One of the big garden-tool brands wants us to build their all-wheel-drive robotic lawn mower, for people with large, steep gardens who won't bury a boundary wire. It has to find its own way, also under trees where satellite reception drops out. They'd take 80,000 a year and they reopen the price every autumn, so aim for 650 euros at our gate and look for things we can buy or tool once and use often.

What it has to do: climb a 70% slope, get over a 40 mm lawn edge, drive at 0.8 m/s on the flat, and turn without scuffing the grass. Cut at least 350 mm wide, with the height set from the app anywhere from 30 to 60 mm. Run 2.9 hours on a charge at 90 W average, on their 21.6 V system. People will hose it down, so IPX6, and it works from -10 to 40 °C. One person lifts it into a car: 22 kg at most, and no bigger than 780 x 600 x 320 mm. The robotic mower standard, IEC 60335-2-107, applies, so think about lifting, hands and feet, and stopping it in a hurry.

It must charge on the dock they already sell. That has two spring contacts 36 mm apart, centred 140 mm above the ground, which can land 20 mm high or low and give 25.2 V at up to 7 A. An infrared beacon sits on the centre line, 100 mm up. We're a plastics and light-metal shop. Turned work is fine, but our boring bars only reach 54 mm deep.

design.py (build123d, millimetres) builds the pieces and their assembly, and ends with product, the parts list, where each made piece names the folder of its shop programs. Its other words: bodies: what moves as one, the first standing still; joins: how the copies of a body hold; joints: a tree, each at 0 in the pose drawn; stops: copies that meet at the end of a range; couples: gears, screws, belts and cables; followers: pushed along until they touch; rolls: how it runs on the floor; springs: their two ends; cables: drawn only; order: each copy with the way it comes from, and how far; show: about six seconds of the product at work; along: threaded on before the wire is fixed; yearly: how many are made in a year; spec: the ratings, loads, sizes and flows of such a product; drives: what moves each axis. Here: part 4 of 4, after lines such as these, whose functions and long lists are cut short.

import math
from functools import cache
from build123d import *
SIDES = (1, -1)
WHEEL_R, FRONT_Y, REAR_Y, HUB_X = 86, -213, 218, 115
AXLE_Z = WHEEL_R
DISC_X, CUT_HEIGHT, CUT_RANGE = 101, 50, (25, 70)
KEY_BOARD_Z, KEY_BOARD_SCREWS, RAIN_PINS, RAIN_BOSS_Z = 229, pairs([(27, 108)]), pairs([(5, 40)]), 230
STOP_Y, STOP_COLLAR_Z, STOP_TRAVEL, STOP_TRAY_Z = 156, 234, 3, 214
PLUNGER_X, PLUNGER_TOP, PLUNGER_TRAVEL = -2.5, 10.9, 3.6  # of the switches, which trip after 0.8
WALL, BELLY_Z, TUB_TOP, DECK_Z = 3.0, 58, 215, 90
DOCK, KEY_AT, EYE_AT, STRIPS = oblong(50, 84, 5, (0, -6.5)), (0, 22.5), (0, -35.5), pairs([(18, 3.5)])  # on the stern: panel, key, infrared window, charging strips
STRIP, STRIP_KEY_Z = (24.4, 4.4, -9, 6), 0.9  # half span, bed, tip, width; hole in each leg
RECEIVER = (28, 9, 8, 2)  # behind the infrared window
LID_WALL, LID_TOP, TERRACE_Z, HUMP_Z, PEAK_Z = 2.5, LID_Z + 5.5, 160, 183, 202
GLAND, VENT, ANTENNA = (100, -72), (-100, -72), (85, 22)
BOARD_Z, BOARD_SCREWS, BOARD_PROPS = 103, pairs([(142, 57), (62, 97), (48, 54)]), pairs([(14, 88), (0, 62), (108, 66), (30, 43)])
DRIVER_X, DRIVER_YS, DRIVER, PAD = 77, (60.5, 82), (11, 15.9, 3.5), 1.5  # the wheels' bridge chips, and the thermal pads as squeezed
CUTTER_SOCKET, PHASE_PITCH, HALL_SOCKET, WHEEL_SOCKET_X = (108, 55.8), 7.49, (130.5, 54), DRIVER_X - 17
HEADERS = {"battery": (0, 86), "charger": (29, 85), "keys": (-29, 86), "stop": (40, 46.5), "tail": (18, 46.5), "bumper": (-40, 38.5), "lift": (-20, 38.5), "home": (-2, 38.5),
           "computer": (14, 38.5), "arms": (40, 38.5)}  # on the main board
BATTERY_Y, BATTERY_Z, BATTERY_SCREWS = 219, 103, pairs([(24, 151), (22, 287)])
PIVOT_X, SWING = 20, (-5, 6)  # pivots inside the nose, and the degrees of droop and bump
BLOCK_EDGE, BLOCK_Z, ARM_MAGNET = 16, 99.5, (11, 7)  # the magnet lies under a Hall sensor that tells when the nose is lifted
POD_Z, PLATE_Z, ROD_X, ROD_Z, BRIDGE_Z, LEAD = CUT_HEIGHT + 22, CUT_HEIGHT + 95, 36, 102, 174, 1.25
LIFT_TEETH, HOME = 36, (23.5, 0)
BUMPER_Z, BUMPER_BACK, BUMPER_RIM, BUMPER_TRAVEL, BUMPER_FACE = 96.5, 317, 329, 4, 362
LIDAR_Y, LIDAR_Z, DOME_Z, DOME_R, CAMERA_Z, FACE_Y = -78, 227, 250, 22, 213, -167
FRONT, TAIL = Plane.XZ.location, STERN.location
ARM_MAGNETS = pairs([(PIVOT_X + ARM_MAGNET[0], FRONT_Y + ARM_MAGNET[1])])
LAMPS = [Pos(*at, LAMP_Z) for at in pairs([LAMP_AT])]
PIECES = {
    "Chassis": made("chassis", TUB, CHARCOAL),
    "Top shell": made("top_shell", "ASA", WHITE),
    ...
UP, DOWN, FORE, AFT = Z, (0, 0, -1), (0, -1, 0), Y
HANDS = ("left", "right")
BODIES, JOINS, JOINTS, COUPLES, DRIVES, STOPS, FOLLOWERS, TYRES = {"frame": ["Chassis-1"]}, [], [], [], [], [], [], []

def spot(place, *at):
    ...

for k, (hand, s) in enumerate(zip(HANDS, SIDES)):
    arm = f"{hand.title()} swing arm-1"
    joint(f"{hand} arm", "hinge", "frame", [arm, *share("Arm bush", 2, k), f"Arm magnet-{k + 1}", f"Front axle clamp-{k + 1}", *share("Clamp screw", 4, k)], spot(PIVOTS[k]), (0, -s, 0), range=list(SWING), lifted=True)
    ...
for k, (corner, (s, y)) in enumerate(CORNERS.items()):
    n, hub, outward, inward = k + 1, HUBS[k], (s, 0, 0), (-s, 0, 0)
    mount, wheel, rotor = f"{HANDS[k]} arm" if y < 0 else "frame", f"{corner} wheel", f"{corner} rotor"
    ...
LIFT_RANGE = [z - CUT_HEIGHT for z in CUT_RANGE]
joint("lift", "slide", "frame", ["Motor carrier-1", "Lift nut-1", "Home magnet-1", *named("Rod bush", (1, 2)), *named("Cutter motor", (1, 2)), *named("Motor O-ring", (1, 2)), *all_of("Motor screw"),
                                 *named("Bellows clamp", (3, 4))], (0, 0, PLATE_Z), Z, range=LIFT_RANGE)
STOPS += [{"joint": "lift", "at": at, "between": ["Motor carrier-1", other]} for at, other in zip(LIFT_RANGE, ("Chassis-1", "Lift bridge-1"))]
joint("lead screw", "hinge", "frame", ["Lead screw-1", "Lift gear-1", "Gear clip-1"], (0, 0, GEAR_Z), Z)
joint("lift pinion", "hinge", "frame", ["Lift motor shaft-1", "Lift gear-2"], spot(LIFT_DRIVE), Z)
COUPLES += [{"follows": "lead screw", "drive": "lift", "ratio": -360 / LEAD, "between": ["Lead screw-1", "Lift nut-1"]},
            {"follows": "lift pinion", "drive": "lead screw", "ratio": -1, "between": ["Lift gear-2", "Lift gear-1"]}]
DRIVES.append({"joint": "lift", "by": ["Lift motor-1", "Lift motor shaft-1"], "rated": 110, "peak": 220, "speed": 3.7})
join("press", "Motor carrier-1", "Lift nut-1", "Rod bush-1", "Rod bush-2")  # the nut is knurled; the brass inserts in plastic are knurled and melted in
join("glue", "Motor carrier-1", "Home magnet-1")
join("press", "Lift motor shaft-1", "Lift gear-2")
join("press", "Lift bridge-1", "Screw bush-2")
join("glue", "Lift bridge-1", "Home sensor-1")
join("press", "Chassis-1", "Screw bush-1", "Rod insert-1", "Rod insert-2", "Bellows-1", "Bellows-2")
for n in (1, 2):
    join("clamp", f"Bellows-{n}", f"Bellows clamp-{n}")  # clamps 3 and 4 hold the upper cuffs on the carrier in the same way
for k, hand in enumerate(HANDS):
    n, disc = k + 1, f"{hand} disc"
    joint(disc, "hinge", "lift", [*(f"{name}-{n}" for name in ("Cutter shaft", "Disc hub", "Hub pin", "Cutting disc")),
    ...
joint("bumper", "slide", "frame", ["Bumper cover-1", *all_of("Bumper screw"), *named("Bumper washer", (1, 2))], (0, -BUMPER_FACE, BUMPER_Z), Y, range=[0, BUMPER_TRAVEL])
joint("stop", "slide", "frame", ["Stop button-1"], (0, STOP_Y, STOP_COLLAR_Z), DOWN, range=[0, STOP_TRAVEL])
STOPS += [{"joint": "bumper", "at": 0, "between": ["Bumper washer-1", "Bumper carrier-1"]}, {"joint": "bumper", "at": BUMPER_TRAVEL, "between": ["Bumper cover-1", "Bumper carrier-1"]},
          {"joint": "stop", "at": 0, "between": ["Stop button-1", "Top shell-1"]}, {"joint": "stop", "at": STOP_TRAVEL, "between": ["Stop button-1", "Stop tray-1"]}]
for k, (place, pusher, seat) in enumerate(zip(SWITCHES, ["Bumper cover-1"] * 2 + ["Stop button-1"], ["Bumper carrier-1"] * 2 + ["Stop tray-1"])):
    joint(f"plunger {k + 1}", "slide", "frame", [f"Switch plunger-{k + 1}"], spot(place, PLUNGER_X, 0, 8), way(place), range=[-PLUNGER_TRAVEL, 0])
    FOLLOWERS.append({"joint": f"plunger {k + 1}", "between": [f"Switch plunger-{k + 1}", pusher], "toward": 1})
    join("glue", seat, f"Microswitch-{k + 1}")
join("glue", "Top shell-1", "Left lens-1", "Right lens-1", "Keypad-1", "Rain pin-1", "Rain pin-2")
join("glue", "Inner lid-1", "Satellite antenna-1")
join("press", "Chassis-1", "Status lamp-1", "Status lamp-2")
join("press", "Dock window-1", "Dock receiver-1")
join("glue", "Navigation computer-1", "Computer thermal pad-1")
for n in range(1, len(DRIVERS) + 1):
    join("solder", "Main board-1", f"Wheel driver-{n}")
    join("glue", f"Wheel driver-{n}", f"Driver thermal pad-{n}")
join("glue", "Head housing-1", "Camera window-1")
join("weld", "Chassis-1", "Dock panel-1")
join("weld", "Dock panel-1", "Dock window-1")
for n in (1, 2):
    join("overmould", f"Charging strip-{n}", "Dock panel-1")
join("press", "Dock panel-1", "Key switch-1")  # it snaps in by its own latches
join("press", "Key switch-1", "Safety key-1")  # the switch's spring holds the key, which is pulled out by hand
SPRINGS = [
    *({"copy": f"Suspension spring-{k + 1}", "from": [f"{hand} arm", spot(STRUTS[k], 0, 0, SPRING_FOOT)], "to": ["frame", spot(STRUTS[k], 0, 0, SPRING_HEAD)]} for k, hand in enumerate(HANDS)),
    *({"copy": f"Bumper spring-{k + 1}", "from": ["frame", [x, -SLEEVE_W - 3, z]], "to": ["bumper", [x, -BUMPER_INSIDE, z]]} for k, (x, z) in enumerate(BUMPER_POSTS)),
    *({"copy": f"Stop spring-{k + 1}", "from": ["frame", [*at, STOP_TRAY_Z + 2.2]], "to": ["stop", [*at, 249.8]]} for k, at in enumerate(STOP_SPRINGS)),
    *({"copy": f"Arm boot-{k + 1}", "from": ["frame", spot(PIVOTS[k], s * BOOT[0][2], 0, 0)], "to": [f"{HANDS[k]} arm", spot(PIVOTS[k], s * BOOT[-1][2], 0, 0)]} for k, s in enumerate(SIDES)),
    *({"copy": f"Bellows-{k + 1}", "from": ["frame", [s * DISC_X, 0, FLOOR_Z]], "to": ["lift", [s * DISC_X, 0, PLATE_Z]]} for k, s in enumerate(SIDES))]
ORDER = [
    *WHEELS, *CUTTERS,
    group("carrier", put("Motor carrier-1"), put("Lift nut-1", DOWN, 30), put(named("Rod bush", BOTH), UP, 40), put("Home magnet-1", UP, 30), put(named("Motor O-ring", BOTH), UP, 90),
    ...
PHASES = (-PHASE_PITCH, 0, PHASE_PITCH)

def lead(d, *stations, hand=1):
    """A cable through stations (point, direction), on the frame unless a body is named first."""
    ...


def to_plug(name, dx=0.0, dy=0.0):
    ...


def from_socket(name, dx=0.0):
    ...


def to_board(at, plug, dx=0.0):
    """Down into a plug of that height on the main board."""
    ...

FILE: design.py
def out_of_hub(body, y):
    return [(body, (HUB_X + 23.5, y, AXLE_Z - 18), UP), (body, (HUB_X + 23.5, y, AXLE_Z - 13), UP), (body, (HUB_X + 10.5, y, AXLE_Z), (-1, 0, 0)), (body, (68, y, AXLE_Z), (-1, 0, 0))]


def nose_loom(dx, s=1):
    """The way of a thin lead from the nose to the socket of the arms, or with s = -1 of the bumper."""
    return [((s * 22 + dx, -178, 137), (s * 0.1, 0.9, 0.35)), ((s * 59 + dx, -112, 164), (s * 0.1, 0.8, 0.6)), ((s * 65 + dx, -80, 181), (s * 0.65, 0.75, 0)), to_plug("arms" if s > 0 else "bumper", dx)]


def head_loop():
    """The slack that lets the head be lifted by 100."""
    return [((5, -150, 163), (0, -0.3, -0.95)), ((16, -152, 146), (1, 0, 0)), ((27, -143, 161), (0, 0.45, 0.9)), ((21, -108, 184), (-0.15, 1, 0)), to_plug("lidar")]


def tail_loom(dx, dy):
    return [((-40 + dx, 150, 192 + dy), (0, -0.95, 0.3)), ((-35 + dx, 98 - dy / 2, 202 + dy), FORE), to_plug("tail", dx, -dy)]


CABLES = [
    # outside the dry room
    *(lead(4, *out_of_hub(f"{hand} arm", FRONT_Y), (f"{hand} arm", (46, FRONT_Y, 96), (-0.6, 0, 0.8)), ((42, FRONT_Y + 3, 118), (0.15, 0.4, 0.9)), ((50, -186, 137), (0, 0.95, 0.3)),
           ((50, -140, 165), (0, 0.7, 0.7)), ((50, -110, 186), AFT), to_plug("front left"), hand=s) for hand, s in zip(HANDS, SIDES)),
    *(lead(4, *out_of_hub("frame", REAR_Y), ((52, REAR_Y, 102), UP), ((52, 208, 160), (0.1, -0.35, 0.93)), ((66, 178, 192), (0.2, -0.95, 0.2)), ((62, 130, 200), (-0.15, -1, 0.1)), ((57, 102, 205.5), FORE),
           to_plug("rear left"), hand=s) for s in SIDES),
    *(lead(4.5, ((25 + dx, BATTERY_Y - 61, 168), FORE), ((25 + dx, 124, 186), (0, -0.7, 0.7)), ((25 + dx, 96, 205.5), FORE), to_plug("battery", dx)) for dx in (-3.6, 3.6)),
    *(lead(2.5, (spot(TAIL, x, v + STRIP[0] + 0.5, STRIP[2]), FORE), ((x, 275, 190), FORE), ((-12 + x / 12, 160, 190), FORE), ((-12 + x / 12, 97, 200.5), FORE), to_plug("charger", x / 12)) for x, v in STRIPS),
    lead(2, (spot(TAIL, *KEY_AT, -13), FORE), ((-3, 292, 175), UP), ((-10, 272, 194), (-0.3, -0.95, 0)), *tail_loom(2, 0)),  # key switch
    lead(2, (spot(TAIL, *EYE_AT, 0.4 - RECEIVER[2]), FORE), ((-6, 298, 120), UP), ((-24, 296, 172), (-0.2, -0.1, 1)), ((-29, 272, 192), FORE), *tail_loom(0, 0)),  # infrared receiver
    lead(2, ((-16, 306, BELLY_Z + WALL + 10), UP), ((-30, 298, 150), UP), ((-36, 270, 191), FORE), *tail_loom(-2, 0)),  # speaker
    lead(2, (spot(LAMPS[0], -4, 0, 3.8), (-1, 0, 0)), ((150, 140, 185), (-0.95, 0, 0.2)), ((60, 150, 208), (-1, 0, 0)), ((-20, 146, 205), (-0.9, -0.4, 0)), *tail_loom(1, 2)[1:]),
    lead(2, (spot(LAMPS[1], 4, 0, 3.8), (1, 0, 0)), ((-150, 140, 185), (0.95, 0, 0.2)), ((-60, 140, 208), (0.95, -0.3, 0)), *tail_loom(-1, 2)[1:]),  # status lamps
    lead(3, ((-16, 100, KEY_BOARD_Z - 1.6), DOWN), ((-28, 106, 215), (-0.95, 0.3, 0)), ((-92, 104, 205), (-0.95, -0.2, -0.2)), ((-122, 60, 195), FORE), ((-98, 22, 196), (1, 0, 0)),
         ((-56, 54, 203), (0.72, 0.7, 0)), to_plug("keys")),  # key board, with its service loop
    lead(2.5, ((8 - PLUNGER_X, STOP_Y, 212), DOWN), ((8, 142, 198), FORE), ((5, 100, 212), FORE), ((22, 40, 214), (0.3, -0.95, 0)), ((0, 8, 212), (-1, 0, 0)), ((-22, 38, 208), (0, 1, -0.1)),
         ((-21, 53, 203), (0, 0.9, -0.4)), to_plug("stop")),  # stop switch, with its service loop
    *(lead(1.5, ((x, y, 225), DOWN), ((x, 58, 218), AFT), ((x / 3, 94, 219), AFT), ((x / 3, 100, KEY_BOARD_Z - 1.6), UP)) for x, y in RAIN_PINS),
    lead(3, ((10, -92, LIDAR_Z - 13), DOWN), ((7, -108, 198), (0, -0.9, -0.4)), *head_loop()),  # lidar
    lead(3, ((18, FACE_Y + 15.5, CAMERA_Z - 1), AFT), ((9, -130, 196), (-0.2, 0, -1)), *head_loop(), hand=-1),  # camera
    *(lead(2, ((s * 88, -332.7, 95), (0, 1, 0)), ((s * 87.5, -325.5, 101.5), (-s * 0.2, 0.1, 1)), ((s * 78, -325, 107), (-s, 0, 0)), ((s * 22, -332, 96), (-s, 0, -0.2)),
           ((s * 1.2, -315, 92), AFT), ((s * 1.2, -277, 92), AFT), ((-16 + s * 1.2, -252, 112), (-0.2, 0.85, 0.5)), *nose_loom(s * 1.2, -1)) for s in SIDES),  # bumper switches
    *(lead(2, ((*at, BLOCK_Z + 10), UP), bend, *nose_loom(s * 1.2))
      for s, at, bend in zip(SIDES, ARM_MAGNETS, (((27, -199, 123), (-0.35, 0.7, 0.6)), ((-14, -200, 125), (0.95, 0.3, 0.15))))),  # arm sensors
    lead(3, ((ANTENNA[0], ANTENNA[1] - 22, HUMP_Z + 1.6), FORE), ((ANTENNA[0], -46, HUMP_Z + 2), FORE), ((95, -65, 177), (0.5, -0.6, -0.6)), *(((*GLAND, LID_TOP + z), DOWN) for z in (22, -8)),
         ((110, -62, 112), (0.3, 0.5, -0.8)), ((96, -58, 99), (-0.9, -0.3, 0)), ((72, -88, 107), (-0.8, -0.5, 0.3)), ((40, -92, BOARD_Z + 6), (-1, 0, 0))),  # antenna
    # inside: the sockets' leads are longer by the 70 that the lid is held up
    *(lead(4, from_socket("front left"), ((50, -79, 112), (0, 1, -0.15)), ((50, -24, 96), AFT), ((50, 8, 97), (0, 1, 0.1)), ((56, 34.5, 123), (0.15, 0, 1)), ((59, 47.5, 135.5), (0.1, 1, 0)),
           *to_board((WHEEL_SOCKET_X, DRIVER_YS[0]), 18), hand=s) for s in SIDES),
    *(lead(4, from_socket("rear left"), ((51, 70, 132 - s * 2), (-0.35, -0.93, 0)), ((24, 32 + s * 3, 152 + s * 3), (-0.8, -0.4, 0.3)), ((-24, 32 + s * 3, 156 + s * 3), (-0.9, 0.4, -0.2)),
           ((-55, 66, 141), (-0.3, 0.9, -0.25)), *to_board((-WHEEL_SOCKET_X, DRIVER_YS[1]), 18), hand=s) for s in SIDES),
    *(lead(4.5, from_socket("battery", dx), ((30 + dx, 63, 132), (0.25, -1, 0)), ((11, 34 - dx, 138), (-1, 0, 0.2)), ((-6 - dx, 51, 146), (0, 1, 0.2)), ((-1 - dx, 70, 149), (0.15, 1, 0)),
           *to_board(HEADERS["battery"], 28, -dx)) for dx in (-3.6, 3.6)),
    lead(4, from_socket("charger"), ((-13, 72, 134), FORE), ((-3, 46, 126), (0.7, -0.7, -0.1)), ((25, 46, 127), (0.55, 0.8, 0.2)), ((30, 72, 135.5), AFT), *to_board(HEADERS["charger"], 18)),
    lead(3.5, from_socket("tail"), ((-34, 73, 135), FORE), ((-36, 36, 129), (0.1, -1, -0.1)), ((-4, 21, 129), (1, 0, 0)), ((14, 35, 125), (0.3, 0.95, 0)), *to_board(HEADERS["tail"], 9)),
    lead(3, from_socket("keys"), ((-44, 52, 137), FORE), ((-30, 24, 140), (1, 0, 0)), ((-17, 42, 134), (0, 1, -0.3)), ((-28, 75, 124), AFT), *to_board(HEADERS["keys"], 9)),
    lead(2.5, from_socket("stop"), ((-19, 52, 138), FORE), ((8, 24, 165), (1, 0, 0)), ((39, 40, 132), (0.15, 0.55, -0.8)), *to_board(HEADERS["stop"], 9)),
    *(lead(2.5, from_socket("arms"), ((62, -60, 112), (-0.55, 0.6, -0.55)), ((45.5, -24, 96), AFT), ((45, 6, 97), (0, 1, 0.1)), ((42, 21.5, 120), (-0.1, 0, 1)), ((41, 30, 129), (-0.1, 1, 0)), *to_board(HEADERS["arms"], 16), hand=s) for s in SIDES),
    *(lead(3, from_socket("lidar"), ((19, -83, 119), AFT), ((26, -62, 120), (0.4, 0.9, 0)), ((31, -30, 112), (0, 0.6, -0.8)), ((30, -38, 97), (0, -1, 0)), ((26, -72, BOARD_Z + 6), FORE), hand=s) for s in SIDES),

    # each cutter's cores arch over the pod's rim: 115 long, of which the highest cut takes 100
    *(lead(3, ("lift", (DISC_X + 4 + dx, 0, POD_Z + WALL + 62), UP), (((DISC_X + 4 + dx + end[0]) / 2, 29, HUMP_Z - 9), AFT), *to_board(end, 22), hand=s)
      for s in SIDES for dx, end in (*((dx, (CUTTER_SOCKET[0] + dx, CUTTER_SOCKET[1])) for dx in PHASES), (2 * PHASE_PITCH, HALL_SOCKET))),
    lead(3, ((0, -43, 115.2), DOWN), ((-12, -32, 99), (-0.5, 0.85, 0)), ((-19, 3, 98), AFT), ((-20, 19.5, 113), UP), ((-20, 29, 123), AFT), *to_board(HEADERS["lift"], 9)),  # lift motor
    lead(2, ((*HOME, BRIDGE_Z + 6), UP), ((HOME[0], 10, 190), AFT), ((HOME[0], 20, 178), DOWN), ((4, 32, 140), (-0.3, 0.3, -0.9)), *to_board(HEADERS["home"], 9)),  # home sensor
    lead(3, ((20, -72, BOARD_Z + 6), AFT), ((21, -20, 98), AFT), ((18, 3, 98), AFT), ((15, 19.5, 113), UP), ((14, 29, 123), AFT), *to_board(HEADERS["computer"], 9))]  # navigation computer

product = {
    "name": "All-wheel-drive robotic lawn mower",
    "yearly": 80000,
    "pieces": PIECES, "bodies": BODIES, "joins": JOINS, "joints": JOINTS, "stops": STOPS, "couples": COUPLES, "followers": FOLLOWERS, "drives": DRIVES,
    "springs": SPRINGS, "cables": CABLES, "order": ORDER,
    "rolls": {"along": list(FORE), "wheels": TYRES},
    "show": [{"move": {"lift": LIFT_RANGE[1]}, "seconds": 0.8},
             {"move": {"lift": -15, "left disc": 720, "right disc": -720}, "seconds": 1.2},
             {"move": {"roll": 540, "left disc": 3240, "right disc": -3240}, "seconds": 3, "steady": True},
             {"move": {"left arm": SWING[1], "bumper": BUMPER_TRAVEL}, "seconds": 0.5},
             {"move": {"left arm": 0, "bumper": 0, "lift": 0}, "seconds": 0.7}],
    "spec": {"size": [533, 690, 279], "grams": 19000, "volts": 21.6, "watts": 90, "run_hours": 2.9, "ip": 6, "use": "outdoor", "celsius": [-10, 40]},
}
